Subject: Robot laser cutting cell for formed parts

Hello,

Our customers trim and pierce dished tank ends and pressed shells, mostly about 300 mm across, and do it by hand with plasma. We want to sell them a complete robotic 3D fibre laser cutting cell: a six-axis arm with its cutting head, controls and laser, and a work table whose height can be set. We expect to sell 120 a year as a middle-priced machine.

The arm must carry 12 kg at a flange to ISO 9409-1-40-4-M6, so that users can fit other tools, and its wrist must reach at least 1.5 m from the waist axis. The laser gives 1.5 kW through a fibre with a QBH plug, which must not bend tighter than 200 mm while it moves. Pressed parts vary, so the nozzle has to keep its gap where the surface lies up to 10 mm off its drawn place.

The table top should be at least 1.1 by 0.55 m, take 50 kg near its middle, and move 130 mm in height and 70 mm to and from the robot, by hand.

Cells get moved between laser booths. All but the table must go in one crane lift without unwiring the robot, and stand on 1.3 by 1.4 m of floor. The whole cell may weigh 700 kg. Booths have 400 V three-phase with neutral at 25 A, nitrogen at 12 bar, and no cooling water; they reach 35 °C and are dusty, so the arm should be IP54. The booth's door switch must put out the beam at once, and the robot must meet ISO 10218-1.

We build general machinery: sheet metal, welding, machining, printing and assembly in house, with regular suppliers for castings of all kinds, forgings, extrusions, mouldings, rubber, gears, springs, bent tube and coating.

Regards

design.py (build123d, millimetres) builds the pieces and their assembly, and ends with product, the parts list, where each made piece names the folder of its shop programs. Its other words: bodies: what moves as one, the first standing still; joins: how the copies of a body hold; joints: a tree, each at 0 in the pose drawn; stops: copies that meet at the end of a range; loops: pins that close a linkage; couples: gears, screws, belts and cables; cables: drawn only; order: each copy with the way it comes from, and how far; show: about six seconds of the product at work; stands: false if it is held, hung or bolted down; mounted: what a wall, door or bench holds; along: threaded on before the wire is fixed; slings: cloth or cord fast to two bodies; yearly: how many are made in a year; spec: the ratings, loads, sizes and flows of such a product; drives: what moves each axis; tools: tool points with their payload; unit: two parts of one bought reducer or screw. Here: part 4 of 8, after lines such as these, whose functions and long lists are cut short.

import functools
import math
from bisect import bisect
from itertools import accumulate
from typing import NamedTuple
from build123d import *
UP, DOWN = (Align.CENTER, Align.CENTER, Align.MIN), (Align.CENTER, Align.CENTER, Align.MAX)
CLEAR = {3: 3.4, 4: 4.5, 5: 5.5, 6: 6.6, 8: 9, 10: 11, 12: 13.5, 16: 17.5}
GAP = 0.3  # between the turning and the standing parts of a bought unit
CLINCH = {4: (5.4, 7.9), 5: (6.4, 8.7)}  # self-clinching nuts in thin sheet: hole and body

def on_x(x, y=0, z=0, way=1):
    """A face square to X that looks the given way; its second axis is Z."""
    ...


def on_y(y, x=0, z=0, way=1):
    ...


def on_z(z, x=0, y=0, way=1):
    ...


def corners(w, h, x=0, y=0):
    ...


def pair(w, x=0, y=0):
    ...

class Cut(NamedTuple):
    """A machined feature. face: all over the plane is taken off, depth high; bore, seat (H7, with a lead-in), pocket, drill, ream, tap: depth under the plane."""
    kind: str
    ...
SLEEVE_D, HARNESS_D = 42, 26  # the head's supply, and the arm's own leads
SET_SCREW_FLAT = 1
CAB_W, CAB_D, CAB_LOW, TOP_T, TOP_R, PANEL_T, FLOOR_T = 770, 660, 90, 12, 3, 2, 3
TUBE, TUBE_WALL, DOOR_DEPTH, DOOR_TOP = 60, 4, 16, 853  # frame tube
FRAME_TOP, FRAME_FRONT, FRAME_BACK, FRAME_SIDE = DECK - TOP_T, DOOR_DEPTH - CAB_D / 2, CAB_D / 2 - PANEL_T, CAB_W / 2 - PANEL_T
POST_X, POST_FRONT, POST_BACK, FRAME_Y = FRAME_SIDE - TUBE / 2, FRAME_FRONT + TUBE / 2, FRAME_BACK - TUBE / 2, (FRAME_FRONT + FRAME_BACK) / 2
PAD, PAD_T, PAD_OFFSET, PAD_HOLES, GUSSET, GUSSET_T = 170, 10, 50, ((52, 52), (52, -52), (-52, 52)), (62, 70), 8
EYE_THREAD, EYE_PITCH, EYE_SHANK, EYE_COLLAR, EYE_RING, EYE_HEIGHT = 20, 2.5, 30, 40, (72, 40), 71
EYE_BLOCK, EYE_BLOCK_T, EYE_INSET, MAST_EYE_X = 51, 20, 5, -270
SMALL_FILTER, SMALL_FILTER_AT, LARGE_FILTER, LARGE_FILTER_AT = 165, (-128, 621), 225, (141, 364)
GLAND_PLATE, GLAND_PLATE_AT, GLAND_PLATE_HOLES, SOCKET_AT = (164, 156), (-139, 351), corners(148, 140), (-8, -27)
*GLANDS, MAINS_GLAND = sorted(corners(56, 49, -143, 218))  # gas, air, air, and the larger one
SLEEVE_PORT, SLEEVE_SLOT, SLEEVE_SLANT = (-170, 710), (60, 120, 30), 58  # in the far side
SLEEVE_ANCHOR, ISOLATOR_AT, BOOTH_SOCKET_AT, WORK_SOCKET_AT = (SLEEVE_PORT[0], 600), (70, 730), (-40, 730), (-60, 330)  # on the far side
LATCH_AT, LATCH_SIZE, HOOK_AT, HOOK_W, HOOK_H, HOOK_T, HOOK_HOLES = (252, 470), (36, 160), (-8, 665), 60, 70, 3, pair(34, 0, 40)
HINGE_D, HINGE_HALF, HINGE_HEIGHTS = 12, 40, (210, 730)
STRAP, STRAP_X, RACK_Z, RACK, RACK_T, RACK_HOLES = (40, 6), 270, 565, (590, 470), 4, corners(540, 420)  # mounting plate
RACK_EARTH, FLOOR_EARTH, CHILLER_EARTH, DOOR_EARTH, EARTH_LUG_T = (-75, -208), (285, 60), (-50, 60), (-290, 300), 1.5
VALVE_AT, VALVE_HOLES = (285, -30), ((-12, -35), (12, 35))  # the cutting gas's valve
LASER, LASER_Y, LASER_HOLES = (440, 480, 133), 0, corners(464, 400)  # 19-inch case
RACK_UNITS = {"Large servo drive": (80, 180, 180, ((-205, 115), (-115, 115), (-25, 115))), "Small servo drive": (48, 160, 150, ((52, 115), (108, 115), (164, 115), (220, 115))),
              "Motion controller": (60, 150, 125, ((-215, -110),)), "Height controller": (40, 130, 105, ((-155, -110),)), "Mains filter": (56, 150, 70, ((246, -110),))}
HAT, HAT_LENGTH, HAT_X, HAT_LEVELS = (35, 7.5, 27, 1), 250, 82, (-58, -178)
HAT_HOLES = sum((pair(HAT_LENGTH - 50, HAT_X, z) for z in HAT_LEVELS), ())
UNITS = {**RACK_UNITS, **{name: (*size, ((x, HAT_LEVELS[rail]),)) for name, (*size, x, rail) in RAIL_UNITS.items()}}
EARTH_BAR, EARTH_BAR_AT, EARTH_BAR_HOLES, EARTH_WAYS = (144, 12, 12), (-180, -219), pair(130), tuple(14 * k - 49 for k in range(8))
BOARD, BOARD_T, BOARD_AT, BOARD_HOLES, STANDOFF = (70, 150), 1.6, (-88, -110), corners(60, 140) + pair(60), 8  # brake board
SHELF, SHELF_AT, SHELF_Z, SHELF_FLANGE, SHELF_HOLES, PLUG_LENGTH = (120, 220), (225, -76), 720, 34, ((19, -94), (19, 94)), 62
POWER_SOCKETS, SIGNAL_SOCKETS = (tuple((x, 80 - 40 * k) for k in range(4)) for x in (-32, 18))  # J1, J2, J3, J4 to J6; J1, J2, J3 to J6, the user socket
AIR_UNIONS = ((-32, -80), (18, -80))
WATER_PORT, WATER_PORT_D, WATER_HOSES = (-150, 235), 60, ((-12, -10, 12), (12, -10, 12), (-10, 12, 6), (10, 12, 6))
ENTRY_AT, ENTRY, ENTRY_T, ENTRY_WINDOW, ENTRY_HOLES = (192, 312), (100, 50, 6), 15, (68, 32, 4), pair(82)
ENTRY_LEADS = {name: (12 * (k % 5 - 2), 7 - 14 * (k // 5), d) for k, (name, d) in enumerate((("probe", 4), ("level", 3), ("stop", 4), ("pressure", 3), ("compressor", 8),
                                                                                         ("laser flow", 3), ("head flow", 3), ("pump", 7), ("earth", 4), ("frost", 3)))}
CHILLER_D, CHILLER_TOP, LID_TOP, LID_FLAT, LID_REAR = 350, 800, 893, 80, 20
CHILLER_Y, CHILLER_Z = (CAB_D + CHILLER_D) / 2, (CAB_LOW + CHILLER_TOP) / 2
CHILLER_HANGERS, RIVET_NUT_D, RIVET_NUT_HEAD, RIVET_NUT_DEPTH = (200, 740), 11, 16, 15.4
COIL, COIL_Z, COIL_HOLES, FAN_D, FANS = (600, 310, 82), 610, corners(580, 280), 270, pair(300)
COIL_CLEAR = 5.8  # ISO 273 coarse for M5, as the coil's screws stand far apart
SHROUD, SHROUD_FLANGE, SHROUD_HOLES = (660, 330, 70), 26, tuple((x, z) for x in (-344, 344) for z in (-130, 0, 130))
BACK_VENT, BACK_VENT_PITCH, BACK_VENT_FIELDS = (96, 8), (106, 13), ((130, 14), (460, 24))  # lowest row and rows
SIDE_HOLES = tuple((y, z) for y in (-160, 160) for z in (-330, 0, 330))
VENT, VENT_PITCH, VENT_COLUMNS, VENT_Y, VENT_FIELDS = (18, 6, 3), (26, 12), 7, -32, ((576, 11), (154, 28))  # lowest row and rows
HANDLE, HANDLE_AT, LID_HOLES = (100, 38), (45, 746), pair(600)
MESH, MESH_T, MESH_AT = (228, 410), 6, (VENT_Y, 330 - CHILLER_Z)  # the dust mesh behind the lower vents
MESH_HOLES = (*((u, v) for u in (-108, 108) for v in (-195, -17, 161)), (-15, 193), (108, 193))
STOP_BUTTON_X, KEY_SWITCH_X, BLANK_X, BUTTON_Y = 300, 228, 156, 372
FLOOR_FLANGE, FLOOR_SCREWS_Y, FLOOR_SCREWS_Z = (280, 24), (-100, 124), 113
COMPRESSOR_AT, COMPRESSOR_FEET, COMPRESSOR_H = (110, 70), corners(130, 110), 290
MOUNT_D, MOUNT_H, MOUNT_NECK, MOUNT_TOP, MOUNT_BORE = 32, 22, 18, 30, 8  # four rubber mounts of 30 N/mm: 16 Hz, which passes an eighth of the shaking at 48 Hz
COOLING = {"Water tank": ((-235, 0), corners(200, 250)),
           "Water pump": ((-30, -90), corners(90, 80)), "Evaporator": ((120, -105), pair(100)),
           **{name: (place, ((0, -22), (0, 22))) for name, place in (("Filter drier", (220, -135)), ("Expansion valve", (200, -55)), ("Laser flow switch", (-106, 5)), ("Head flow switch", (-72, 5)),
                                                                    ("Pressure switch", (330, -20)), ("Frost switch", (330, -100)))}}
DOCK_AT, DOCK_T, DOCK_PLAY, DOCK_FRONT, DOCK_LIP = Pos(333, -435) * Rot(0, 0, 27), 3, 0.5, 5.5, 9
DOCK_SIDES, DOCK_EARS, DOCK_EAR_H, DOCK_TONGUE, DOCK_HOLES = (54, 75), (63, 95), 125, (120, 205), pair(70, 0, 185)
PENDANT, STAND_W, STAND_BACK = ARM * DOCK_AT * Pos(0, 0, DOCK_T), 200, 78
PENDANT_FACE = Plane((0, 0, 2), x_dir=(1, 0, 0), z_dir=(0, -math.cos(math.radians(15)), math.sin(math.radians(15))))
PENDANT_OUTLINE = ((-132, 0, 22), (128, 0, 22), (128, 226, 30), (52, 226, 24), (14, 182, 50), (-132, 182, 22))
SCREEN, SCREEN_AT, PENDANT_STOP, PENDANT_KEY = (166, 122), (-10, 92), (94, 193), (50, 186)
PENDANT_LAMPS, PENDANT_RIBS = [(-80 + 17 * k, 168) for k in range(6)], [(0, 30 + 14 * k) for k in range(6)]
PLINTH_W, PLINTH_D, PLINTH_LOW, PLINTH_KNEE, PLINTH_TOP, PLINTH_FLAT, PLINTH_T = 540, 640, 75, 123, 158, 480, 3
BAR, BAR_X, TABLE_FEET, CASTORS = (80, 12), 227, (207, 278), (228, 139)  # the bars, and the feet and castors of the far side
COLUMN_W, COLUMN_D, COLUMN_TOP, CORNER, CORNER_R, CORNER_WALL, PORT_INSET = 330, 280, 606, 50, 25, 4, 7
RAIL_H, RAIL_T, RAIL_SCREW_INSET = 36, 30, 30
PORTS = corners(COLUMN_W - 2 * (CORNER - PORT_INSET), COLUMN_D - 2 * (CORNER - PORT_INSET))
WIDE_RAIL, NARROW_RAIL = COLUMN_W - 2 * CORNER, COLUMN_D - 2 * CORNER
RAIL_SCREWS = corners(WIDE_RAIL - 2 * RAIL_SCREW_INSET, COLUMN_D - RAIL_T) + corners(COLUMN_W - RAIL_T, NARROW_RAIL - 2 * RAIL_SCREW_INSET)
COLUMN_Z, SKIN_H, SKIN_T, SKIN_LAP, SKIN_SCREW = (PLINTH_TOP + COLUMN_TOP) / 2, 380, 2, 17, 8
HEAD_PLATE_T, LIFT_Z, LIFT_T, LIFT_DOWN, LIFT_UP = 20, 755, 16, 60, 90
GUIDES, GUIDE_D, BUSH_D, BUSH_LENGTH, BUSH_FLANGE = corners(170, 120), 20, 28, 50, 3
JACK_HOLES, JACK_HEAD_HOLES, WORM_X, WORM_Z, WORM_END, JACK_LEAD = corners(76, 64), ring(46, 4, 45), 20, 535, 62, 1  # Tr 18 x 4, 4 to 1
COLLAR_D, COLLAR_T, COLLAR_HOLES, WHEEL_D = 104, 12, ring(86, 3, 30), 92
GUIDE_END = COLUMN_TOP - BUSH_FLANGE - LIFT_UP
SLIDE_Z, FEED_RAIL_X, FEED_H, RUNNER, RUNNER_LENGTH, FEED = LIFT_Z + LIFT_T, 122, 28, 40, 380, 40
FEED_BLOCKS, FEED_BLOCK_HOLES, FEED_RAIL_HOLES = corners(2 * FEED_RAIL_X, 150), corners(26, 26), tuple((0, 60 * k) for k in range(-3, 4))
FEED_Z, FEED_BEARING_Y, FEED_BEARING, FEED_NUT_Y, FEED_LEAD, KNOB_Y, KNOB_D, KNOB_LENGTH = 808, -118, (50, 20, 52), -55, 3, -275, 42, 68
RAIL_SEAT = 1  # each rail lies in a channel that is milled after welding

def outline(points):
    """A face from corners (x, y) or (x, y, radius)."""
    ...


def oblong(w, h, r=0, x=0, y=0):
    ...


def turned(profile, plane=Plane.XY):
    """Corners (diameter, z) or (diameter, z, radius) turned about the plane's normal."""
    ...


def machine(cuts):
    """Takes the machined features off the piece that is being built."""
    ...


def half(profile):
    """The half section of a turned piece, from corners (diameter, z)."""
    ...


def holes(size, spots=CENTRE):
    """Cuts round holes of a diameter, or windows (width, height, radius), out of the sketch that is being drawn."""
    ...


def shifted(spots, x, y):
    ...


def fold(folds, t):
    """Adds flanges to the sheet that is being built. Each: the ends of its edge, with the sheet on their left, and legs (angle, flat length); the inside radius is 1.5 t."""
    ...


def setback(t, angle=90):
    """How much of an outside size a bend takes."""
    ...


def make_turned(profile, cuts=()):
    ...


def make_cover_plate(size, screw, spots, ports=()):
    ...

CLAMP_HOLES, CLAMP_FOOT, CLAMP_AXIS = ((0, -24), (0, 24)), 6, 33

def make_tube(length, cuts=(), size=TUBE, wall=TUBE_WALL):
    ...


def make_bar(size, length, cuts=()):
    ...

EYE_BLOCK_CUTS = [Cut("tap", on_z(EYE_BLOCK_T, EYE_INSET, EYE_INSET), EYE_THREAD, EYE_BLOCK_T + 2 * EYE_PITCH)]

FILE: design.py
def make_eye_block():
    """Welded all round, and then tapped in line with the top plate. In a post it lies against the two inner walls, and its seam is dressed flush."""
    shift = (TUBE - EYE_BLOCK) / 2 - TUBE_WALL
    with BuildPart() as block:
        extrude(oblong(EYE_BLOCK, EYE_BLOCK, TUBE_WALL, shift, shift), amount=EYE_BLOCK_T)
        machine(EYE_BLOCK_CUTS)
    return block.part


SHELF_H, SHELF_FLAT = FRAME_TOP - SHELF_Z, corners(SHELF[0] - setback(PANEL_T), SHELF[1], -setback(PANEL_T) / 2)
SHELF_FOLDS = [(*SHELF_FLAT[1:3], [(90, SHELF_H - 2 * setback(PANEL_T)), (-90, SHELF_FLANGE - 1.5 * PANEL_T)])]
SHELF_CUTS = [Cut("drill", on_z(SHELF_H, SHELF[0] / 2), CLEAR[6], PANEL_T + 1, SHELF_HOLES)]


def make_connector_shelf():
    with BuildPart() as shelf:
        with BuildSketch():
            add(outline([(*corner, r) for corner, r in zip(SHELF_FLAT, (6, 0, 0, 6))]))
            holes(20.4, POWER_SOCKETS + SIGNAL_SOCKETS)
            holes(10.4, AIR_UNIONS)
        extrude(amount=PANEL_T)
        fold(SHELF_FOLDS, PANEL_T)
        machine(SHELF_CUTS)
    return shelf.part


def make_foot_pad():
    with BuildPart() as pad:
        with BuildSketch():
            add(outline([(*p, r) for p, r in zip(corners(PAD, PAD), (5, 28, 28, 28))]))
            holes(18, PAD_HOLES)  # for M16 floor anchors
        extrude(amount=PAD_T)
    return pad.part


def make_gusset():
    with BuildPart() as gusset:
        with BuildSketch():
            Polygon((0, 0), (GUSSET[0], 0), (GUSSET[0], 8), (8, GUSSET[1]), (0, GUSSET[1]), align=None)
        extrude(amount=GUSSET_T)
    return gusset.part


def filter_window(size):
    return size - 30


def filter_holes(size):
    return corners(size - 14, size - 14)


SIDE_PANEL = (CAB_D - DOOR_DEPTH, FRAME_TOP - CAB_LOW)
SIDE_PANEL_AT = (DOOR_DEPTH / 2, (FRAME_TOP + CAB_LOW) / 2)


def make_right_panel():
    with BuildPart() as panel:
        with BuildSketch():
            with Locations(SIDE_PANEL_AT):
                Rectangle(*SIDE_PANEL)
            for size, at in ((SMALL_FILTER, SMALL_FILTER_AT), (LARGE_FILTER, LARGE_FILTER_AT)):
                holes((filter_window(size), filter_window(size), 2), [at])
                holes(CLEAR[4], shifted(filter_holes(size), *at))
            holes((GLAND_PLATE[0] - 36, GLAND_PLATE[1] - 36, 6), [GLAND_PLATE_AT])
            holes(CLINCH[4][0], shifted(GLAND_PLATE_HOLES, *GLAND_PLATE_AT))
            holes(20.4, GLANDS)
            holes(25.4, [MAINS_GLAND])
        extrude(amount=PANEL_T)
    return panel.part


def make_left_panel():
    with BuildPart() as panel:
        with BuildSketch():
            with Locations(SIDE_PANEL_AT):
                Rectangle(*SIDE_PANEL)
            holes(SLEEVE_SLOT, [SLEEVE_PORT])
            holes(CLINCH[5][0], shifted(CLAMP_HOLES, *SLEEVE_ANCHOR))
            holes(22.4, [ISOLATOR_AT])
            holes(20.4, [BOOTH_SOCKET_AT, WORK_SOCKET_AT])
        extrude(amount=PANEL_T)
    return panel.part


def make_sleeve_entry():
    """The sleeve lies still in it, and slants down to its clamp; a lip springs out behind the sheet."""
    with BuildPart() as entry:
        with BuildSketch():
            SlotOverall(SLEEVE_SLOT[1] + 16, SLEEVE_SLOT[0] + 16, rotation=90)
        extrude(amount=3)
        with BuildSketch():
            SlotOverall(SLEEVE_SLOT[1], SLEEVE_SLOT[0], rotation=90)
        extrude(amount=-PANEL_T)
        with BuildSketch(on_z(-PANEL_T, way=-1)):
            SlotOverall(SLEEVE_SLOT[1] + 1.6, SLEEVE_SLOT[0] + 1.6, rotation=90)
        extrude(amount=4, taper=15)
        Cylinder(SLEEVE_D / 2 + 1, 200, rotation=(SLEEVE_SLANT, 0, 0), mode=Mode.SUBTRACT)
    return entry.part


def make_isolator_handle():
    """It takes a padlock when it stands at off."""
    with BuildPart() as handle:
        revolve(half([(0, -12), (22, -12), (22, 0), (64, 0), (64, 14, 3), (0, 14)]), Axis.Z)
        with BuildSketch(on_z(14)):
            RectangleRounded(14, 60, 4)
        extrude(amount=18)
        machine([Cut("drill", on_x(7, 18, 23), 8, 14)])
    return handle.part


def make_isolator():
    return make_bar((60, 70), 62, [Cut("drill", on_z(0, way=-1), 22, 12)])


HANGER_HOLES = tuple((x, z) for x in (-POST_X, POST_X) for z in CHILLER_HANGERS)


def make_rear_panel():
    with BuildPart() as panel:
        with BuildSketch():
            with Locations((0, SIDE_PANEL_AT[1])):
                Rectangle(2 * FRAME_SIDE, SIDE_PANEL[1])
            holes(RIVET_NUT_HEAD + 2, HANGER_HOLES)
            holes(WATER_PORT_D, [WATER_PORT])
            holes(ENTRY_WINDOW, [ENTRY_AT])
            holes(CLINCH[5][0], shifted(ENTRY_HOLES, *ENTRY_AT))
        extrude(amount=PANEL_T)
    return panel.part


def make_entry_frame():
    """Its collar lines the window through both walls."""
    with BuildPart() as frame:
        with BuildSketch():
            RectangleRounded(*ENTRY)
            holes(CLEAR[5], ENTRY_HOLES)
        extrude(amount=ENTRY_T)
        with BuildSketch():
            RectangleRounded(ENTRY_WINDOW[0] - 0.6, ENTRY_WINDOW[1] - 0.6, ENTRY_WINDOW[2])
        extrude(amount=-8)
        machine([Cut("drill", on_z(ENTRY_T, x, y), d, ENTRY_T + 8) for x, y, d in ENTRY_LEADS.values()])
    return frame.part


def make_dust_cap():
    return make_turned([(0, 0), (27, 0), (27, 13, 2), (8, 13), (8, 16), (0, 16)])


def make_cabinet_floor():
    with BuildPart() as floor:
        with BuildSketch():
            with Locations((0, FRAME_Y)):
                Rectangle(2 * FRAME_SIDE - 2, FRAME_BACK - FRAME_FRONT - 2)
            holes((TUBE + 4, TUBE + 4, 1), corners(2 * POST_X, POST_BACK - POST_FRONT, 0, FRAME_Y))
            holes(CLINCH[5][0], (*shifted(LASER_HOLES, 0, LASER_Y), *shifted(VALVE_HOLES, *VALVE_AT), FLOOR_EARTH))
        extrude(amount=FLOOR_T)
    return floor.part


def tray_folds(w, h, t, height, sides=(0, 1, 2, 3)):
    """Flanges on the sides of a tray of the given outside sizes."""
    flat = corners(w - 2 * setback(t), h - 2 * setback(t))
    folds = []
    for k in sides:
        a, b = Vector(*flat[k]), Vector(*flat[(k + 1) % 4])
        relief = (b - a).normalized() * t
        folds.append((tuple(a + relief)[:2], tuple(b - relief)[:2], [(90, height - setback(t))]))
    return folds


DOOR, DOOR_Z = (CAB_W, DOOR_TOP - CAB_LOW), (DOOR_TOP + CAB_LOW) / 2
DOOR_FOLDS = tray_folds(*DOOR, PANEL_T, DOOR_DEPTH - 1)
LATCH_HOLES, LATCH_SPINDLE = ((0, -60), (0, 20)), (0, 55)


def make_door():
    """Seen from inside: x is the cabinet's -x."""
    with BuildPart() as door:
        with BuildSketch():
            Rectangle(DOOR[0] - 2 * setback(PANEL_T), DOOR[1] - 2 * setback(PANEL_T))
            holes(CLEAR[4], shifted(LATCH_HOLES, -LATCH_AT[0], LATCH_AT[1] - DOOR_Z))
            holes(22, shifted([LATCH_SPINDLE], -LATCH_AT[0], LATCH_AT[1] - DOOR_Z))
            holes(CLINCH[4][0], shifted(HOOK_HOLES, -HOOK_AT[0], HOOK_AT[1] - DOOR_Z))
            holes(5, [(-DOOR_EARTH[0], DOOR_EARTH[1] - DOOR_Z)])
        extrude(amount=PANEL_T)
        fold(DOOR_FOLDS, PANEL_T)
    return door.part


HOOK_FOLDS = [((HOOK_W / 2, HOOK_H), (-HOOK_W / 2, HOOK_H), [(90, 60), (-90, 16)])]

def make_cable_hook():
    with BuildPart() as hook:
        with BuildSketch():
            add(outline([(-HOOK_W / 2, 0, 3), (HOOK_W / 2, 0, 3), (HOOK_W / 2, HOOK_H), (-HOOK_W / 2, HOOK_H)]))
            holes(CLEAR[4], HOOK_HOLES)
        extrude(amount=HOOK_T)
        fold(HOOK_FOLDS, HOOK_T)
    return hook.part


def make_latch():
    """The swing handle's dish, with the bush of its spindle."""
    with BuildPart() as latch:
        with BuildSketch():
            RectangleRounded(*LATCH_SIZE, 10)
        extrude(amount=12, taper=6)
        with BuildSketch(on_z(12, 0, -22)):
            RectangleRounded(20, 100, 8)
        extrude(amount=4)
        with Locations(LATCH_SPINDLE):
            Cylinder(10.5, 18, align=DOWN)
        machine([Cut("drill", on_z(0, way=-1), 4, 9, tuple((u, -v) for u, v in LATCH_HOLES)), Cut("drill", on_z(12), 10 + 2 * GAP, 30, [LATCH_SPINDLE]), Cut("drill", on_z(16, 0, -52), 12, 2)])
    return latch.part


LATCH_TONGUE, LATCH_REACH = POST_X - TUBE / 2 - LATCH_AT[0] + 14, DOOR_DEPTH + TUBE


def make_latch_spindle():
    return make_turned([(5, -LATCH_REACH), (18, -LATCH_REACH), (18, -18 - GAP), (10, -18 - GAP), (10, 12 + GAP), (22, 12 + GAP), (22, 17, 2), (0, 17), (0, 12 - LATCH_REACH), (5, 12 - LATCH_REACH)])


def make_latch_tongue():
    """It reaches behind the front post."""
    with BuildPart() as tongue:
        with BuildSketch():
            add(oblong(LATCH_TONGUE + 10, 20, 6, LATCH_TONGUE / 2 - 5))
            holes(CLEAR[5])
        extrude(amount=-4)
    return tongue.part


def make_hinge_pin():
    with BuildPart() as pin:
        revolve(half([(0, -HINGE_HALF), (HINGE_D, -HINGE_HALF, 4), (HINGE_D, 0), (7, 0), (7, 22), (6, 23), (0, 23)]), Axis.Z)
        with Locations((HINGE_D / 2 - 1.5, 3.5, -2)):
            Box(3, 5, HINGE_HALF - 6, align=DOWN)
    return pin.part


def make_hinge_socket():
    with BuildPart() as socket:
        revolve(half([(7.2, 0), (HINGE_D, 0), (HINGE_D, HINGE_HALF, 4), (0, HINGE_HALF), (0, 24), (7.2, 24)]), Axis.Z)
        with Locations((HINGE_D / 2 - 1, -3.5, 2)):
            Box(2, 5, HINGE_HALF - 6, align=UP)
    return socket.part


def make_gland_plate():
    return make_cover_plate(GLAND_PLATE, 4, GLAND_PLATE_HOLES, [(24.4, [SOCKET_AT])])


def make_filter(size, depth):
    """A louvred filter; the deep one holds the fan."""
    slats, window = round(size / 13), filter_window(size) - 1
    with BuildPart() as louvre:
        with BuildSketch():
            RectangleRounded(size, size, 3)
        extrude(amount=13)
        Box(window, window, depth, align=DOWN)
        Cylinder(window / 2 - 6, depth, align=DOWN, mode=Mode.SUBTRACT)
        with BuildSketch(Plane.YZ):
            with GridLocations((size - 22) / slats, 1, slats, 1):
                Polygon((-5, 13.1), (2, 13.1), (6, 6), (3, 6), align=None)
        extrude(amount=size / 2 + 1, both=True, mode=Mode.SUBTRACT)
        with Locations((0, 0, 3)), GridLocations(1, (size - 22) / slats, 1, slats - 2):
            with Locations((0, 4.5)):
                Box(window - 22, 2.6, 6.2, mode=Mode.SUBTRACT)
        machine([Cut("drill", on_z(0, way=-1), 4, 9, filter_holes(size))])
    return louvre.part


def make_eye_bolt():
    """DIN 580: four lift the cabinet, the chiller and the arm on a four-leg sling, each with its ring in the plane of its leg."""
    outer, inner = EYE_RING
    with BuildPart() as eye:
        revolve(half([(0, -EYE_SHANK), (EYE_THREAD, -EYE_SHANK), (EYE_THREAD, 0), (EYE_COLLAR, 0), (EYE_COLLAR - 2, 10), (0, 14)]), Axis.Z)
        with Locations(on_y(0, 0, EYE_HEIGHT - outer / 2)):
            Torus((outer + inner) / 4, (outer - inner) / 4)
    return eye.part


def unit_holes(name):
    w, h, _, places = RACK_UNITS[name]
    return tuple((x, z + side * (h / 2 + 8)) for x, z in places for side in (-1, 1))


RACK_CUTS = [Cut("tap", on_z(RACK_T), 4, RACK_T + 2, sum(map(unit_holes, RACK_UNITS), HAT_HOLES + shifted(EARTH_BAR_HOLES, *EARTH_BAR_AT))),
             Cut("tap", on_z(RACK_T), 3, RACK_T + 2, shifted(BOARD_HOLES, *BOARD_AT))]


def make_mounting_plate():
    with BuildPart() as plate:
        with BuildSketch():
            RectangleRounded(*RACK, 6)
            holes(CLEAR[6], RACK_HOLES)
            holes(CLINCH[5][0], [RACK_EARTH])
        extrude(amount=RACK_T)
        machine(RACK_CUTS)
    return plate.part


def make_rack_unit(name):
    """A case with a lug above and below, terminals on its front and, on a drive, cooling slots in one side."""
    w, h, depth, _ = RACK_UNITS[name]
    with BuildPart() as unit:
        with BuildSketch():
            RectangleRounded(min(w, 40), h + 30, 3)
            holes(CLEAR[4], ((0, -h / 2 - 8), (0, h / 2 + 8)))
        extrude(amount=4)
        Box(w, h, depth - 8, align=UP)
        with Locations((0, -h / 4, 0), (0, h / 4, 0)):
            Box(w * 0.5, h * 0.34, depth, align=UP)
        if "drive" in name:
            with Locations((w / 2 - 6, 0, 30)), GridLocations(1, 12, 1, int(h / 14)):
                Box(12, 6, 40, mode=Mode.SUBTRACT)
    return unit.part


def make_hat_rail():
    wide, high, foot, t = HAT
    side = [(foot / 2, 0), (foot / 2, high - t), (wide / 2, high - t), (wide / 2, high), (foot / 2 - t, high), (foot / 2 - t, t)]
    with BuildPart() as rail:
        extrude(Plane.YZ * outline(side + [(-y, z) for y, z in side[::-1]]), amount=HAT_LENGTH / 2, both=True)
        machine([Cut("drill", on_z(t), CLEAR[4], t, pair(HAT_LENGTH - 50))])
    return rail.part


def make_rail_unit(name):
    """A case with terminals on its front, and two claws that snap behind the rail's flanges."""
    (w, h, depth, _), (wide, high, _, t) = UNITS[name], HAT
    claw = [(wide / 2, high), (wide / 2, high - t), (wide / 2 - 0.7, high - t), (wide / 2, high - t - 3), (wide / 2 + 1.5, high - t - 3), (wide / 2 + 1.5, high)]
    with BuildPart() as unit:
        with Locations((0, 0, high)):
            Box(w, h, depth - high - 8, align=UP)
        with Locations((0, -h / 4, high), (0, h / 4, high)):
            Box(w * 0.8, h * 0.34, depth - high, align=UP)
        for side in (-1, 1):
            extrude(Plane.YZ * outline([(side * y, z) for y, z in claw]), amount=w / 2 - 2, both=True)
    return unit.part


def make_earth_bar():
    """Each conductor has a way and a screw of its own."""
    with BuildPart() as bar:
        Box(*EARTH_BAR, align=UP)
        with Locations(*[on_y(-EARTH_BAR[1] / 2, x, EARTH_BAR[2] / 2, -1) for x in EARTH_WAYS]):
            Cylinder(3.5, 4, align=UP)
        machine([Cut("drill", on_z(EARTH_BAR[2]), CLEAR[4], EARTH_BAR[2], EARTH_BAR_HOLES)])
    return bar.part


def make_earth_lug():
    """A ring terminal on its serrated washer."""
    with BuildPart() as lug:
        with BuildSketch():
            Circle(5)
            Rectangle(4, 13, align=(Align.CENTER, Align.MAX))
            holes(5.3)
        extrude(amount=EARTH_LUG_T)
    return lug.part


def make_earth_stud():
    return make_turned([(0, 0), (5, 0), (5, 11.4), (3.8, 12), (0, 12)])


def make_brake_board():
    with BuildPart() as board:
        with BuildSketch():
            Rectangle(*BOARD)
            holes(3.2, BOARD_HOLES)
        extrude(amount=BOARD_T)
    return board.part


def make_standoff():
    with BuildPart() as standoff:
        with BuildSketch():
            RegularPolygon(2.75, 6, major_radius=False)
        extrude(amount=STANDOFF)
        Cylinder(1.5, 5, align=DOWN)
        machine([Cut("drill", on_z(STANDOFF), 3, 6)])
    return standoff.part


def footed(spots, margin=9):
    """The foot plate of the bought unit that is being built."""
    w, h = (2 * max(abs(s[k]) for s in spots) + 2 * margin for k in (0, 1))
    with BuildSketch(mode=Mode.PRIVATE) as foot:
        RectangleRounded(w, max(h, 60), 5)
        holes(CLEAR[5], spots)
    extrude(foot.sketch, amount=3)


def make_laser_source():
    with BuildPart() as laser:
        footed(LASER_HOLES)
        Box(*LASER, align=UP)
        with Locations(*[(x, -LASER[1] / 2 - 12, LASER[2] / 2) for x in (-190, 190)]):
            Box(10, 24, 90)
        with Locations(*[on_y(LASER[1] / 2, x, 80) for x in (-190, -160, -130)]):
            Cylinder(8, 14, align=UP)
    return laser.part


def make_gas_valve():
    """A block with its coil, a pressure switch, and a push-in fitting at each end."""
    with BuildPart() as valve:
        footed(VALVE_HOLES)
        Box(36, 56, 40, align=UP)
        with Locations((0, -11, 40)):
            Cylinder(16, 44, align=UP)
        with Locations((0, 18, 40)):
            Cylinder(9, 34, align=UP)
        with Locations(on_y(0, 0, 28)):
            Cylinder(7, 88)
    return valve.part


# ================================================================ chiller
WALL = (CAB_W - 2 * PANEL_T, CHILLER_TOP - CAB_LOW)
WALL_FLANGE = 28
WALL_FOLDS = [((side * (WALL[0] / 2 - setback(PANEL_T)), -side * WALL[1] / 2), (side * (WALL[0] / 2 - setback(PANEL_T)), side * WALL[1] / 2), [(90, WALL_FLANGE - setback(PANEL_T))]) for side in (1, -1)]
WALL_CUTS = [Cut("drill", on_x(side * WALL[0] / 2, 0, CHILLER_D / 2 - SIDE_HOLES[-1][0], side), CLINCH[4][0], PANEL_T + 1, tuple((z, 0) for y, z in SIDE_HOLES if y > 0)) for side in (1, -1)]
LID_SCREW_Z = CHILLER_TOP - 10


def make_chiller_front():
    """Seen from inside: x is the cabinet's -x."""
    with BuildPart() as wall:
        with BuildSketch():
            Rectangle(WALL[0] - 2 * setback(PANEL_T), WALL[1])
            holes(CLEAR[8], shifted(HANGER_HOLES, 0, -CHILLER_Z))
            holes(WATER_PORT_D, [(-WATER_PORT[0], WATER_PORT[1] - CHILLER_Z)])
            holes(ENTRY, [(-ENTRY_AT[0], ENTRY_AT[1] - CHILLER_Z)])
        extrude(amount=PANEL_T)
        fold(WALL_FOLDS, PANEL_T)
        machine(WALL_CUTS)
    return wall.part


def slotted(face, size, spots):
    """A sheet's face with many vent slots."""
    with BuildSketch(mode=Mode.PRIVATE) as vent:
        SlotOverall(*size)
    return Face(face.outer_wire(), [*face.inner_wires(), *(Pos(*spot) * vent.sketch.wire() for spot in spots)])


BACK_VENTS = [(BACK_VENT_PITCH[0] * (column - 2.5), low + BACK_VENT_PITCH[1] * row - CHILLER_Z) for low, rows in BACK_VENT_FIELDS for row in range(rows) for column in range(6)]


def make_chiller_back():
    with BuildPart() as wall:
        with BuildSketch(mode=Mode.PRIVATE) as sheet:
            Rectangle(WALL[0] - 2 * setback(PANEL_T), WALL[1])
            holes(CLINCH[4][0], shifted(LID_HOLES, 0, LID_SCREW_Z - CHILLER_Z))
            holes(CLEAR[5], shifted(SHROUD_HOLES, 0, COIL_Z - CHILLER_Z))
        extrude(slotted(sheet.sketch.face(), BACK_VENT, BACK_VENTS), amount=PANEL_T, dir=(0, 0, 1))
        fold(WALL_FOLDS, PANEL_T)
        machine(WALL_CUTS)
    return wall.part


SHROUD_FOLDS = [*((start, end, [(90, SHROUD[2] - 2 * setback(PANEL_T)), (-90, SHROUD_FLANGE - 1.5 * PANEL_T)]) for start, end, _ in tray_folds(*SHROUD[:2], PANEL_T, SHROUD[2], (1, 3))),
                *tray_folds(*SHROUD[:2], PANEL_T, SHROUD[2], (0, 2))]
SHROUD_CUTS = [Cut("drill", on_z(SHROUD[2]), CLINCH[5][0], PANEL_T + 1, SHROUD_HOLES)]


def make_condenser_shroud():
    """A tray that carries the coil on its floor, and whose rim lies on the back wall round the upper slots."""
    with BuildPart() as shroud:
        with BuildSketch():
            Rectangle(SHROUD[0] - 2 * setback(PANEL_T), SHROUD[1] - 2 * setback(PANEL_T))
            holes(FAN_D + 1, FANS)
            holes(COIL_CLEAR, COIL_HOLES)
        extrude(amount=PANEL_T)
        fold(SHROUD_FOLDS, PANEL_T)
        machine(SHROUD_CUTS)
    return shroud.part


CHILLER_FLOOR_Z, FLOOR_HALF = CAB_LOW + 8, WALL[0] / 2 - setback(FLOOR_T)
COOLING_HOLES = sum((shifted(spots, *at) for at, spots in COOLING.values()), ())
FLOOR_FOLDS = [((side * FLOOR_HALF, -side * FLOOR_FLANGE[0] / 2), (side * FLOOR_HALF, side * FLOOR_FLANGE[0] / 2), [(90, FLOOR_FLANGE[1] - setback(FLOOR_T))]) for side in (1, -1)]
FLOOR_CUTS = [Cut("drill", on_x(side * WALL[0] / 2, y, FLOOR_SCREWS_Z - CHILLER_FLOOR_Z, side), CLINCH[4][0], FLOOR_T + 1) for side in (1, -1) for y in FLOOR_SCREWS_Y]


def make_chiller_floor():
    with BuildPart() as floor:
        with BuildSketch():
            RectangleRounded(2 * FLOOR_HALF, CHILLER_D - 2 * PANEL_T, 4)
            holes(CLINCH[5][0], (*COOLING_HOLES, *shifted(COMPRESSOR_FEET, *COMPRESSOR_AT), CHILLER_EARTH))
        extrude(amount=FLOOR_T)
        fold(FLOOR_FOLDS, FLOOR_T)
        machine(FLOOR_CUTS)
    return floor.part


VENTS = [(VENT_Y + VENT_PITCH[0] * (column - (VENT_COLUMNS - 1) / 2 + (row % 2 - 0.5) / 4), low + VENT_PITCH[1] * row - CHILLER_Z)
         for low, rows in VENT_FIELDS for row in range(rows) for column in range(VENT_COLUMNS)]


def make_chiller_side():
    with BuildPart() as side:
        with BuildSketch(mode=Mode.PRIVATE) as sheet:
            Rectangle(CHILLER_D, WALL[1])
            holes(CLEAR[4], (*SIDE_HOLES, *shifted(MESH_HOLES, *MESH_AT), *((y, FLOOR_SCREWS_Z - CHILLER_Z) for y in FLOOR_SCREWS_Y)))
            holes((HANDLE[0] - 8, HANDLE[1] - 8, 2), [(HANDLE_AT[0], HANDLE_AT[1] - CHILLER_Z)])
        extrude(slotted(sheet.sketch.face(), VENT[:2], VENTS), amount=PANEL_T, dir=(0, 0, 1))
    return side.part


def make_dust_mesh():
    """Its frame; the gauze is left off."""
    with BuildPart() as frame:
        with BuildSketch():
            RectangleRounded(*MESH, 4)
            holes((MESH[0] - 36, MESH[1] - 44, 4))
            holes(4, MESH_HOLES)
        extrude(amount=MESH_T)
    return frame.part


def make_pocket_handle():
    w, h = HANDLE[0] - 8.2, HANDLE[1] - 8.2
    with BuildPart() as handle:
        with BuildSketch():
            RectangleRounded(*HANDLE, 3)
        extrude(amount=2)
        with BuildSketch():
            RectangleRounded(w, h, 2)
        extrude(amount=-22)
        with BuildSketch(Plane.YZ):  # barbs
            for side in (1, -1):
                Polygon(*[(side * (h / 2 - 0.5), -PANEL_T), (side * (h / 2 + 0.6), -PANEL_T), (side * (h / 2 - 0.5), -PANEL_T - 6)][::-side], align=None)
        extrude(amount=15, both=True)
        machine([Cut("pocket", on_z(2), (w - 3, h - 3, 1), 22)])
    return handle.part


LID_FRONT, LID_BACK, LID_KNEE = CAB_D / 2, CAB_D / 2 + CHILLER_D + PANEL_T, CHILLER_TOP + LID_REAR
LID_SLOPE = math.degrees(math.atan2(LID_TOP - LID_KNEE, LID_BACK - LID_FRONT - LID_FLAT))
LID_HALF, LID_A, LID_B = CAB_W / 2 - PANEL_T, setback(PANEL_T), LID_FLAT - setback(PANEL_T, LID_SLOPE)
LID_FOLDS = [((-LID_HALF, LID_A), (LID_HALF, LID_A), [(90, LID_TOP - CHILLER_TOP - setback(PANEL_T))]),
             ((LID_HALF, LID_B), (-LID_HALF, LID_B), [(LID_SLOPE, math.hypot(LID_TOP - LID_KNEE, LID_BACK - LID_FRONT - LID_FLAT) - setback(PANEL_T, LID_SLOPE) - setback(PANEL_T, 90 - LID_SLOPE)),
                                                      (90 - LID_SLOPE, LID_REAR + 20 - setback(PANEL_T, 90 - LID_SLOPE))])]
LID_CUTS = [Cut("drill", on_y(LID_BACK - LID_FRONT, 0, LID_TOP - LID_SCREW_Z), CLEAR[4] + 0.5, PANEL_T + 1, LID_HOLES)]


def make_chiller_lid():
    """Built upside down."""
    with BuildPart() as lid:
        with BuildSketch():
            add(oblong(2 * LID_HALF, LID_B - LID_A, 0, 0, (LID_A + LID_B) / 2))
            holes(22.4, [(-x, BUTTON_Y - LID_FRONT) for x in (STOP_BUTTON_X, KEY_SWITCH_X, BLANK_X)])
        extrude(amount=PANEL_T)
        fold(LID_FOLDS, PANEL_T)
        machine(LID_CUTS)
    return lid.part


def make_lid_cheek():
    with BuildPart() as cheek:
        extrude(outline([(LID_FRONT, CHILLER_TOP), (LID_BACK, CHILLER_TOP), (LID_BACK, LID_KNEE, 5), (LID_FRONT + LID_FLAT, LID_TOP, 5), (LID_FRONT, LID_TOP, 5)]), amount=PANEL_T, dir=(0, 0, 1))
    return cheek.part


def make_stop_button():
    return make_turned([(0, -40), (22, -40), (22, 0), (30, 0), (30, 12), (22, 14), (22, 19), (40, 21), (40, 30, 5), (0, 32)])


def make_key_switch():
    with BuildPart() as switch:
        revolve(half([(0, -40), (22, -40), (22, 0), (29, 0), (29, 12, 2), (0, 12)]), Axis.Z)
        with Locations((0, 0, 12)):
            Box(22, 3, 16, align=UP)
    return switch.part


def make_blanking_plug():
    return make_turned([(0, -12), (22, -12), (22, 0), (29, 0), (29, 2, 1), (0, 2)])


def make_compressor():
    """With its accumulator and terminal box."""
    with BuildPart() as compressor:
        with BuildSketch():
            RectangleRounded(*(2 * v + MOUNT_D + 2 for v in COMPRESSOR_FEET[2]), MOUNT_D / 2)
            holes(MOUNT_NECK, COMPRESSOR_FEET)
        extrude(amount=3)
        revolve(half([(0, 0), (124, 0, 12), (124, COMPRESSOR_H, 40), (0, COMPRESSOR_H)]), Axis.Z)
        with Locations((0, -78, 110)):
            Cylinder(24, 120, align=UP)
        with Locations((0, -60, 180)):
            Box(20, 30, 20)
        with Locations((62, 0, 190)):
            Box(36, 50, 50)
    return compressor.part


def make_compressor_mount():
    """The compressor's foot snaps into its neck."""
    return make_turned([(MOUNT_BORE, 0), (MOUNT_D, 0), (MOUNT_D, MOUNT_H, 3), (MOUNT_NECK, MOUNT_H), (MOUNT_NECK, MOUNT_H + 3), (MOUNT_NECK + 3, MOUNT_H + 3), (MOUNT_NECK - 1, MOUNT_TOP), (MOUNT_BORE, MOUNT_TOP)])


def make_mount_sleeve():
    """The screw is drawn tight on it, not on the rubber."""
    return make_turned([(CLEAR[5], 0), (MOUNT_BORE, 0), (MOUNT_BORE, MOUNT_TOP), (MOUNT_NECK + 4, MOUNT_TOP), (MOUNT_NECK + 4, MOUNT_TOP + 2), (CLEAR[5], MOUNT_TOP + 2)])


def make_condenser():
    """The coil behind its two fans, which stand out of z = 0; its fins are left off."""
    with BuildPart() as condenser:
        Box(*COIL, align=DOWN)
        with Locations(*FANS):
            Cylinder(FAN_D / 2, 40, align=UP)
            Cylinder(FAN_D / 2 - 4, 40, align=UP, mode=Mode.SUBTRACT)
            Cylinder(46, 55, align=UP)
        with Locations((0, 0, -COIL[2])), GridLocations(28, 1, 20, 1):
            Box(14, COIL[1] - 20, 12, mode=Mode.SUBTRACT)
        machine([Cut("drill", on_z(0), 5, 10, COIL_HOLES)])
    return condenser.part


def make_water_tank():
    with BuildPart() as tank:
        Box(180, 260, 340, align=UP)
        fillet(tank.edges().filter_by(Axis.Z) + tank.faces().sort_by(Axis.Z)[-1].edges(), 18)
        footed(COOLING["Water tank"][1])
        with Locations((0, -60, 340)):
            Cylinder(30, 22, align=UP)
    return tank.part


def make_water_pump():
    with BuildPart() as pump:
        footed(COOLING["Water pump"][1])
        Box(50, 50, 40, align=UP)
        add(turned([(0, 20), (96, 20, 8), (96, 70, 8), (70, 76), (70, 200, 10), (0, 200)]))
    return pump.part


def make_evaporator():
    with BuildPart() as plates:
        footed(COOLING["Evaporator"][1])
        with BuildSketch(Plane.XZ):
            with Locations((0, 105)):
                RectangleRounded(76, 208, 16)
        extrude(amount=26, both=True)
        with Locations(*[on_y(26, x, z) for x, z in corners(42, 170, 0, 105)]):
            Cylinder(9, 16, align=UP)
    return plates.part


def make_filter_drier():
    with BuildPart() as drier:
        footed(COOLING["Filter drier"][1])
        revolve(half([(0, 0), (32, 0), (32, 90, 10), (8, 96), (8, 110), (0, 110)]), Axis.Z)
    return drier.part


def make_expansion_valve():
    with BuildPart() as valve:
        footed(COOLING["Expansion valve"][1])
        Box(18, 24, 60, align=UP)
        revolve(half([(0, 60), (12, 60), (34, 66), (34, 70), (0, 76)]), Axis.Z)
    return valve.part


def make_flow_switch():
    with BuildPart() as switch:
        footed(COOLING["Laser flow switch"][1])
        Box(26, 28, 80, align=UP)
        Cylinder(8, 96, align=UP)
    return switch.part


def make_guard_switch():
    """A case with a reset button on top."""
    with BuildPart() as switch:
        footed(COOLING["Pressure switch"][1])
        Box(60, 32, 84, align=UP)
        with Locations((14, 0, 84)):
            Cylinder(5, 6, align=UP)
    return switch.part


# ================================================================ teach pendant
SCREEN_RECESS = (SCREEN[0] + 4, SCREEN[1] + 4, 4)


def make_pendant_case():
    with BuildPart() as case:
        extrude(PENDANT_FACE * outline(PENDANT_OUTLINE), amount=46, dir=-PENDANT_FACE.z_dir)
        fillet([e for f in case.faces().filter_by(Axis((0, 0, 0), PENDANT_FACE.z_dir)) for e in f.edges()], 8)
        with BuildSketch(Plane.YZ):  # the stand
            Polygon((8, 0), (STAND_BACK, 0), (STAND_BACK, 12), (62, 110), (12, 12), align=None)
        extrude(amount=STAND_W / 2, both=True)
        add(turned([(0, 0), (44, 0), (44, 12, 3), (0, 12)], Plane(PENDANT_FACE.from_local_coords((126, 142, -24)), z_dir=(1, 0, 0))))  # jog wheel
        add(turned([(0, 0), (26, 0), (24, 20), (14, 50), (0, 50)], Plane((116, 22, 26), z_dir=(0.9, -0.35, -0.2))))  # cable boot
        machine([Cut("pocket", PENDANT_FACE, SCREEN_RECESS, 4, [SCREEN_AT]), Cut("drill", PENDANT_FACE, 22, 40, [PENDANT_STOP, PENDANT_KEY]),
                 Cut("pocket", PENDANT_FACE, (9, 4, 1.5), 1, PENDANT_LAMPS), Cut("pocket", Plane(PENDANT_FACE.location * on_x(128, 0, -23).location * Rot(0, 0, -90)), (26, 4, 1.5), 1.5, PENDANT_RIBS)])
        extrude(PENDANT_FACE.offset(-46) * oblong(22, 50, 8, -108, 140), amount=8, dir=-PENDANT_FACE.z_dir)  # the enabling switch
        split(bisect_by=Plane.XY)
    return case.part


def make_screen_gasket():
    with BuildPart() as gasket:
        extrude(oblong(*SCREEN_RECESS), amount=3)
        machine([Cut("pocket", on_z(3), (*SCREEN, 2), 2), Cut("pocket", on_z(1), (SCREEN[0] - 10, SCREEN[1] - 10, 2), 1)])
    return gasket.part


def make_screen():
    with BuildPart() as screen:
        extrude(oblong(*SCREEN, 2), amount=2)
    return screen.part


def make_pendant_key():
    with BuildPart() as key:
        extrude(oblong(14, 11, 2), amount=1.2)
    return key.part


DOCK_HALF, DOCK_BACK = STAND_W / 2 + DOCK_PLAY, STAND_BACK + DOCK_PLAY
DOCK_FOLDS = [*((*[(side * DOCK_HALF, y) for y in DOCK_SIDES[::side]], [(90, DOCK_LIP)]) for side in (-1, 1)),
              (*pair(2 * DOCK_EARS[1], 0, DOCK_FRONT), [(90, DOCK_LIP)]),
              *((*[(side * x, DOCK_BACK) for x in DOCK_EARS[::-side]], [(90, DOCK_EAR_H)]) for side in (-1, 1))]


def make_pendant_holder():
    """A tray with three lips round the pendant's stand, two ears that back its case, and a tongue that is screwed to the top plate."""
    right = [(DOCK_HALF, DOCK_FRONT, 2), (DOCK_HALF, DOCK_BACK, 2), (DOCK_TONGUE[0] / 2, DOCK_BACK, 0), (DOCK_TONGUE[0] / 2, DOCK_TONGUE[1], 10)]
    with BuildPart() as holder:
        with BuildSketch():
            add(outline(right + [(-x, y, r) for x, y, r in right[::-1]]))
            holes(CLEAR[6], DOCK_HOLES)
        extrude(amount=DOCK_T)
        fold(DOCK_FOLDS, DOCK_T)
    return holder.part


# ================================================================ lift table
PLINTH_HALF = PLINTH_W / 2 - PLINTH_T
PLINTH_SLOPE = math.degrees(math.atan2(PLINTH_TOP - PLINTH_KNEE, (PLINTH_D - PLINTH_FLAT) / 2))
PLINTH_EDGE = PLINTH_FLAT / 2 - setback(PLINTH_T, PLINTH_SLOPE)
PLINTH_LEGS = [(PLINTH_SLOPE, math.hypot(PLINTH_TOP - PLINTH_KNEE, (PLINTH_D - PLINTH_FLAT) / 2) - setback(PLINTH_T, PLINTH_SLOPE) - setback(PLINTH_T, 90 - PLINTH_SLOPE)),
               (90 - PLINTH_SLOPE, PLINTH_KNEE - PLINTH_LOW - setback(PLINTH_T, 90 - PLINTH_SLOPE))]
PLINTH_FOLDS = [((-side * PLINTH_HALF, -side * PLINTH_EDGE), (side * PLINTH_HALF, -side * PLINTH_EDGE), PLINTH_LEGS) for side in (1, -1)]


def make_plinth():
    """Built upside down."""
    with BuildPart() as plinth:
        with BuildSketch():
            Rectangle(2 * PLINTH_HALF, 2 * PLINTH_EDGE)
            holes(CLEAR[8], PORTS)
            holes(CLEAR[5], RAIL_SCREWS)
        extrude(amount=PLINTH_T)
        fold(PLINTH_FOLDS, PLINTH_T)
    return plinth.part


def make_plinth_cheek():
    side = [(PLINTH_D / 2, PLINTH_LOW), (PLINTH_D / 2, PLINTH_KNEE, 2.5 * PLINTH_T), (PLINTH_FLAT / 2, PLINTH_TOP, 2.5 * PLINTH_T)]
    with BuildPart() as cheek:
        extrude(outline(side + [(-p[0], *p[1:]) for p in side[::-1]]), amount=PLINTH_T, dir=(0, 0, 1))
    return cheek.part


BAR_LENGTH = PLINTH_D - 2 * PLINTH_T
BAR_CUTS = [Cut("tap", on_y(-BAR[1] / 2, 0, BAR_LENGTH / 2, -1), size, BAR[1] + 4, ((x - BAR_X, -y), (x - BAR_X, y))) for size, (x, y) in ((12, TABLE_FEET), (10, CASTORS))]


def make_castor_bar():
    return make_bar(BAR, BAR_LENGTH, BAR_CUTS)


def make_levelling_foot():
    with BuildPart() as foot:
        revolve(half([(0, 0), (86, 0), (86, 10, 3), (50, 34, 6), (12, 36), (12, 110), (0, 110)]), Axis.Z)
        with BuildSketch(on_z(34)):
            RegularPolygon(13, 6, major_radius=False)
        extrude(amount=16)
    return foot.part


CASTOR_WHEEL, CASTOR_TRAIL, CASTOR_AXLE = 50, 19, -48


def make_castor_fork():
    with BuildPart() as fork:
        revolve(half([(0, 14), (10, 14), (10, 0), (20, 0), (20, -5), (44, -6), (44, -19), (0, -19)]), Axis.Z)
        with BuildSketch(Plane.XZ):
            add(outline([(-18, -16), (8, CASTOR_AXLE - 8, 6), (CASTOR_TRAIL + 9, CASTOR_AXLE - 8, 6), (20, -16)]))
        extrude(amount=14, both=True)
        with Locations((0, 0, -19)):
            Box(80, 23, 50, align=DOWN, mode=Mode.SUBTRACT)
        with Locations(on_y(0, CASTOR_TRAIL, CASTOR_AXLE)):
            Cylinder(3, 32)
    return fork.part


def make_castor_wheel():
    return make_turned([(6.2, -11.3), (16, -11.3), (16, -7), (36, -7), (38, -10), (CASTOR_WHEEL, -10, 5), (CASTOR_WHEEL, 10, 5), (38, 10), (36, 7), (16, 7), (16, 11.3), (6.2, 11.3)])


COLUMN_LENGTH = COLUMN_TOP - PLINTH_TOP
SKIN_HEIGHTS = (-SKIN_H / 2 + 12, SKIN_H / 2 - 12)
# the post's inner corner is at the origin
CORNER_SECTION = ((0, 0, 1), (CORNER, 0, 1), (CORNER, CORNER, CORNER_R), (0, CORNER, 1))
CORNER_VOID = ((2 * PORT_INSET, CORNER_WALL, 2), (CORNER - CORNER_WALL, CORNER_WALL, 2), (CORNER - CORNER_WALL, CORNER - CORNER_WALL, CORNER_R - CORNER_WALL), (CORNER_WALL, CORNER - CORNER_WALL, 2),
               (CORNER_WALL, 2 * PORT_INSET, 2), (2 * PORT_INSET, 2 * PORT_INSET, 5))

CORNER_CUTS = [Cut("tap", on_z(COLUMN_LENGTH, PORT_INSET, PORT_INSET), 8, 22), Cut("tap", on_z(0, PORT_INSET, PORT_INSET, -1), 8, 22),
               Cut("tap", on_x(CORNER, SKIN_LAP - SKIN_SCREW, COLUMN_LENGTH / 2), 4, CORNER_WALL + 2, tuple((0, z) for z in SKIN_HEIGHTS)),
               Cut("tap", on_y(CORNER, SKIN_LAP - SKIN_SCREW, COLUMN_LENGTH / 2), 4, CORNER_WALL + 2, tuple((0, z) for z in SKIN_HEIGHTS))]


def make_column_post():
    with BuildPart() as post:
        with BuildSketch():
            add(outline(CORNER_SECTION))
            add(outline(CORNER_VOID), mode=Mode.SUBTRACT)
        extrude(amount=COLUMN_LENGTH)
        machine(CORNER_CUTS)
    return post.part


# a rail's section: its groove looks to +x, its screws come from +y
RAIL_SECTION = ((-RAIL_T / 2, -RAIL_H / 2), (RAIL_T / 2, -RAIL_H / 2), (RAIL_T / 2, -4), (RAIL_T / 2 - 3, -4), (RAIL_T / 2 - 3, 4), (RAIL_T / 2, 4), (RAIL_T / 2, RAIL_H / 2), (-RAIL_T / 2, RAIL_H / 2))
RAIL_VOID = corners(RAIL_T - 9, RAIL_H - 10, -1.5, 0)


def rail_cuts(length):
    return [Cut("tap", on_y(RAIL_H / 2, 0, length / 2), 5, 8, ((0, RAIL_SCREW_INSET - length / 2), (0, length / 2 - RAIL_SCREW_INSET)))]


def make_column_rail(length):
    with BuildPart() as rail:
        with BuildSketch():
            add(outline(RAIL_SECTION))
            add(outline(RAIL_VOID), mode=Mode.SUBTRACT)
        extrude(amount=length)
        machine(rail_cuts(length))
    return rail.part


def make_wide_rail():
    return make_column_rail(WIDE_RAIL)


def make_narrow_rail():
    return make_column_rail(NARROW_RAIL)


def skin_holes(rail):
    return corners(rail + 2 * (SKIN_LAP - SKIN_SCREW), 2 * SKIN_HEIGHTS[1])


WHEEL_AT = (WORM_X, WORM_Z - COLUMN_Z)


def make_column_front():
    with BuildPart() as panel:
        with BuildSketch():
            RectangleRounded(WIDE_RAIL + 2 * SKIN_LAP, SKIN_H, 2)
            holes(CLEAR[4], skin_holes(WIDE_RAIL))
            holes(26, [WHEEL_AT])
            holes(CLEAR[4], shifted(COLLAR_HOLES, *WHEEL_AT))
        extrude(amount=SKIN_T)
    return panel.part


def make_column_back():
    return make_cover_plate((WIDE_RAIL + 2 * SKIN_LAP, SKIN_H), 4, skin_holes(WIDE_RAIL))


def make_column_side():
    return make_cover_plate((NARROW_RAIL + 2 * SKIN_LAP, SKIN_H), 4, skin_holes(NARROW_RAIL))


HEAD_PLATE_CUTS = [Cut("seat", on_z(HEAD_PLATE_T), BUSH_D, HEAD_PLATE_T + 0.5, GUIDES), Cut("sink", on_z(HEAD_PLATE_T), 14.5, 9, PORTS),
                   Cut("sink", on_z(HEAD_PLATE_T), 9.5, 6, RAIL_SCREWS), Cut("sink", on_z(HEAD_PLATE_T), 14.5, 9, JACK_HOLES)]
HEAD_PLATE_DRILLS = [Cut("drill", on_z(HEAD_PLATE_T), CLEAR[8], HEAD_PLATE_T + 1, PORTS + JACK_HOLES), Cut("drill", on_z(HEAD_PLATE_T), CLEAR[5], HEAD_PLATE_T + 1, RAIL_SCREWS)]


def make_head_plate():
    with BuildPart() as plate:
        with BuildSketch():
            RectangleRounded(COLUMN_W, COLUMN_D, CORNER_R)
            holes(62)
        extrude(amount=HEAD_PLATE_T)
        machine(HEAD_PLATE_CUTS + HEAD_PLATE_DRILLS)
    return plate.part


FEED_BEARING_HOLES = pair(34, 0, FEED_BEARING_Y)
LIFT_PLATE_CUTS = [Cut("sink", on_z(LIFT_T), 14.5, 8.5, GUIDES), Cut("drill", on_z(LIFT_T), CLEAR[8], LIFT_T + 1, GUIDES), Cut("drill", on_z(LIFT_T), CLEAR[6], LIFT_T + 1, JACK_HEAD_HOLES + FEED_BEARING_HOLES),
                   Cut("drill", on_z(LIFT_T), CLEAR[4], LIFT_T + 1, sum((shifted(FEED_BLOCK_HOLES, *at) for at in FEED_BLOCKS), ()))]


def make_lift_plate():
    with BuildPart() as plate:
        with BuildSketch():
            RectangleRounded(COLUMN_W, COLUMN_D, CORNER_R)
        extrude(amount=LIFT_T)
        machine(LIFT_PLATE_CUTS)
    return plate.part


def make_guide_bush():
    """Pressed in from below: its flange takes the thrust of the lift's upper stop."""
    return make_turned([(GUIDE_D + 0.1, BUSH_FLANGE), (GUIDE_D + 0.1, -BUSH_LENGTH), (BUSH_D - 1, -BUSH_LENGTH), (BUSH_D + 0.04, 1 - BUSH_LENGTH), (BUSH_D + 0.04, 0), (36, 0), (36, BUSH_FLANGE)])


def make_guide_rod():
    length = LIFT_Z - GUIDE_END
    return make_turned([(8, 0), (GUIDE_D - 2, 0), (GUIDE_D, 1), (GUIDE_D, length), (8, length), (8, length - 20), (0, length - 20), (0, 20), (8, 20)])


JACK_TOP, JACK_LOW = COLUMN_TOP - WORM_Z, -36


def make_jack_housing():
    """The origin is on the lift screw, level with the worm."""
    with BuildPart() as housing:
        with BuildSketch(on_z(JACK_TOP)):
            RectangleRounded(94, 82, 8)
        extrude(amount=-16)
        with Locations((6, 0, JACK_LOW)):
            Box(76, 76, 72, align=UP)
        Cylinder(28, JACK_TOP, align=UP)
        Cylinder(15, 210, align=DOWN)
        machine([Cut("drill", on_z(JACK_TOP), 18.2, JACK_TOP + 206), Cut("drill", on_y(-38, WORM_X, 0, -1), 10 + 2 * GAP, 70), Cut("drill", on_y(-28, WORM_X, 0, -1), 20 + 2 * GAP, 56),
                 Cut("drill", on_z(JACK_TOP), 8, 16, JACK_HOLES)])
    return housing.part


def make_jack_worm():
    with BuildPart() as worm:
        revolve(half([(0, -31), (10, -31), (10, GAP - 28), (20, GAP - 28), (20, 28 - GAP), (10, 28 - GAP), (10, WORM_END), (0, WORM_END)]), Axis.Z)
        with Locations((10 - SET_SCREW_FLAT, 0, 42)):
            Box(10, 10, WORM_END, align=UP, mode=Mode.SUBTRACT)
    return worm.part


def make_jack_screw():
    """The origin is under the lift plate; its head meets the housing at the lowest setting."""
    head = COLUMN_TOP + LIFT_DOWN - LIFT_Z
    return make_turned([(0, -350), (18, -350), (18, head), (34, head), (34, -14), (60, -14), (60, 0), (0, 0)], [Cut("drill", on_z(0), 6, 14, JACK_HEAD_HOLES)])


COLLAR_FACE = COLUMN_D / 2 + SKIN_T
HAND_SHAFT_START = WORM_END - 20
HAND_SHAFT_SHOULDER = COLLAR_FACE + COLLAR_T + 1 - HAND_SHAFT_START
HAND_SHAFT_PROFILE = [(10.02, 0), (21, 0), (22, 0.5), (22, 26), (16, 29), (16, HAND_SHAFT_SHOULDER), (12, HAND_SHAFT_SHOULDER), (12, HAND_SHAFT_SHOULDER + 21.5), (11, HAND_SHAFT_SHOULDER + 22),
                      (3.5, HAND_SHAFT_SHOULDER + 22), (0, HAND_SHAFT_SHOULDER + 19), (0, 21), (10.02, 21)]
HUB_T, HUB_WASHER = 27, (5.3, 30, 1.5)
HAND_SHAFT_END = [Cut("tap", on_z(HAND_SHAFT_SHOULDER + 22), 5, 12)]
HAND_SHAFT_CUTS = [Cut("tap", on_x(11, 0, 10), 5, 8), Cut("face", on_x(6 - SET_SCREW_FLAT, 0, HAND_SHAFT_SHOULDER + 8), (24, 9, 3), 2)]
COLLAR_PROFILE = [(16.1, 0), (COLLAR_D, 0), (COLLAR_D, COLLAR_T - 2), (COLLAR_D - 4, COLLAR_T), (17, COLLAR_T), (16.1, COLLAR_T - 0.5)]
COLLAR_CUTS = [Cut("sink", on_z(COLLAR_T), 8, 4.5, COLLAR_HOLES), Cut("drill", on_z(COLLAR_T), CLEAR[4], COLLAR_T + 1, COLLAR_HOLES)]


def make_hand_shaft():
    return make_turned(HAND_SHAFT_PROFILE, HAND_SHAFT_CUTS + HAND_SHAFT_END)


def make_shaft_collar():
    return make_turned(COLLAR_PROFILE, COLLAR_CUTS)


def make_handwheel():
    with BuildPart() as wheel:
        revolve(half([(12, 0), (30, 0), (30, 13), (WHEEL_D, 15, 4), (WHEEL_D, 31, 5), (WHEEL_D - 26, 31, 2), (WHEEL_D - 32, 22), (34, 22), (32, HUB_T), (12, HUB_T)]), Axis.Z)
        with PolarLocations(WHEEL_D / 2 + 7, 8, 22.5):
            Cylinder(12, 70, mode=Mode.SUBTRACT)
        machine([Cut("drill", on_x(15, 0, 7), 5, 12)])
    return wheel.part


BELLOWS_H, PLEATS, PLEAT = LIFT_Z - COLUMN_TOP - HEAD_PLATE_T, 9, 13


def make_bellows():
    def stack(inset):
        rims = [Pos(0, 0, BELLOWS_H * k / (2 * PLEATS)) * oblong(COLUMN_W - 2 * (inset + PLEAT * (k % 2)), COLUMN_D - 2 * (inset + PLEAT * (k % 2)), CORNER_R - inset - 6 * (k % 2)) for k in range(2 * PLEATS + 1)]
        return Solid.make_loft([r.outer_wire() for r in rims], ruled=True)

    with BuildPart() as bellows:
        add(stack(0))
        add(stack(3), mode=Mode.SUBTRACT)
    return bellows.part


FEED_RAIL, FEED_BLOCK, FEED_RAIL_SINK, BALL_ROW = (15, 15), (34, 61.4, 23.7), 5.3, 9.5  # profile rail 15


def make_feed_block():
    with BuildPart() as block:
        Box(*FEED_BLOCK, align=UP)
        with Locations((0, 0, FEED_H - FEED_RAIL[1] - 0.05)):
            Box(FEED_RAIL[0] + 0.1, FEED_BLOCK[1], FEED_H, align=UP, mode=Mode.SUBTRACT)
        with Locations(*[on_y(0, x, FEED_H - BALL_ROW) for x in (-FEED_RAIL[0] / 2, FEED_RAIL[0] / 2)]):  # the rows of balls
            Cylinder(1.5, FEED_BLOCK[1])
        machine([Cut("drill", on_z(0, way=-1), 4, 5, FEED_BLOCK_HOLES)])
    return block.part


def make_feed_rail():
    """Hangs under z = 0."""
    with BuildPart() as rail:
        Box(FEED_RAIL[0], RUNNER_LENGTH, FEED_RAIL[1], align=DOWN)
        with Locations(*[on_y(0, x, -BALL_ROW) for x in (-FEED_RAIL[0] / 2, FEED_RAIL[0] / 2)]):
            Cylinder(1.55, RUNNER_LENGTH, mode=Mode.SUBTRACT)
        machine([Cut("drill", on_z(-FEED_RAIL[1], way=-1), 7.5, FEED_RAIL_SINK, FEED_RAIL_HOLES), Cut("drill", on_z(0), CLEAR[4], FEED_RAIL[1], FEED_RAIL_HOLES)])
    return rail.part


RUNNER_WALL, WORK_LUG = 5, on_x(-RUNNER / 2, 0, 15, -1)  # the work lead's lug, at the rear end
RUNNER_SEAT = on_y(-RUNNER / 2, 0, RUNNER_LENGTH / 2, -1)
RUNNER_CUTS = [Cut("pocket", RUNNER_SEAT, (FEED_RAIL[0] + 0.1, RUNNER_LENGTH + 20, 7), RAIL_SEAT), Cut("tap", RUNNER_SEAT.offset(-RAIL_SEAT), 4, RUNNER_WALL + 1, FEED_RAIL_HOLES)]
WORK_LUG_CUTS = [Cut("tap", WORK_LUG, 5, RUNNER_WALL + 2)]


def make_runner():
    return make_tube(RUNNER_LENGTH, RUNNER_CUTS + WORK_LUG_CUTS, RUNNER, RUNNER_WALL)
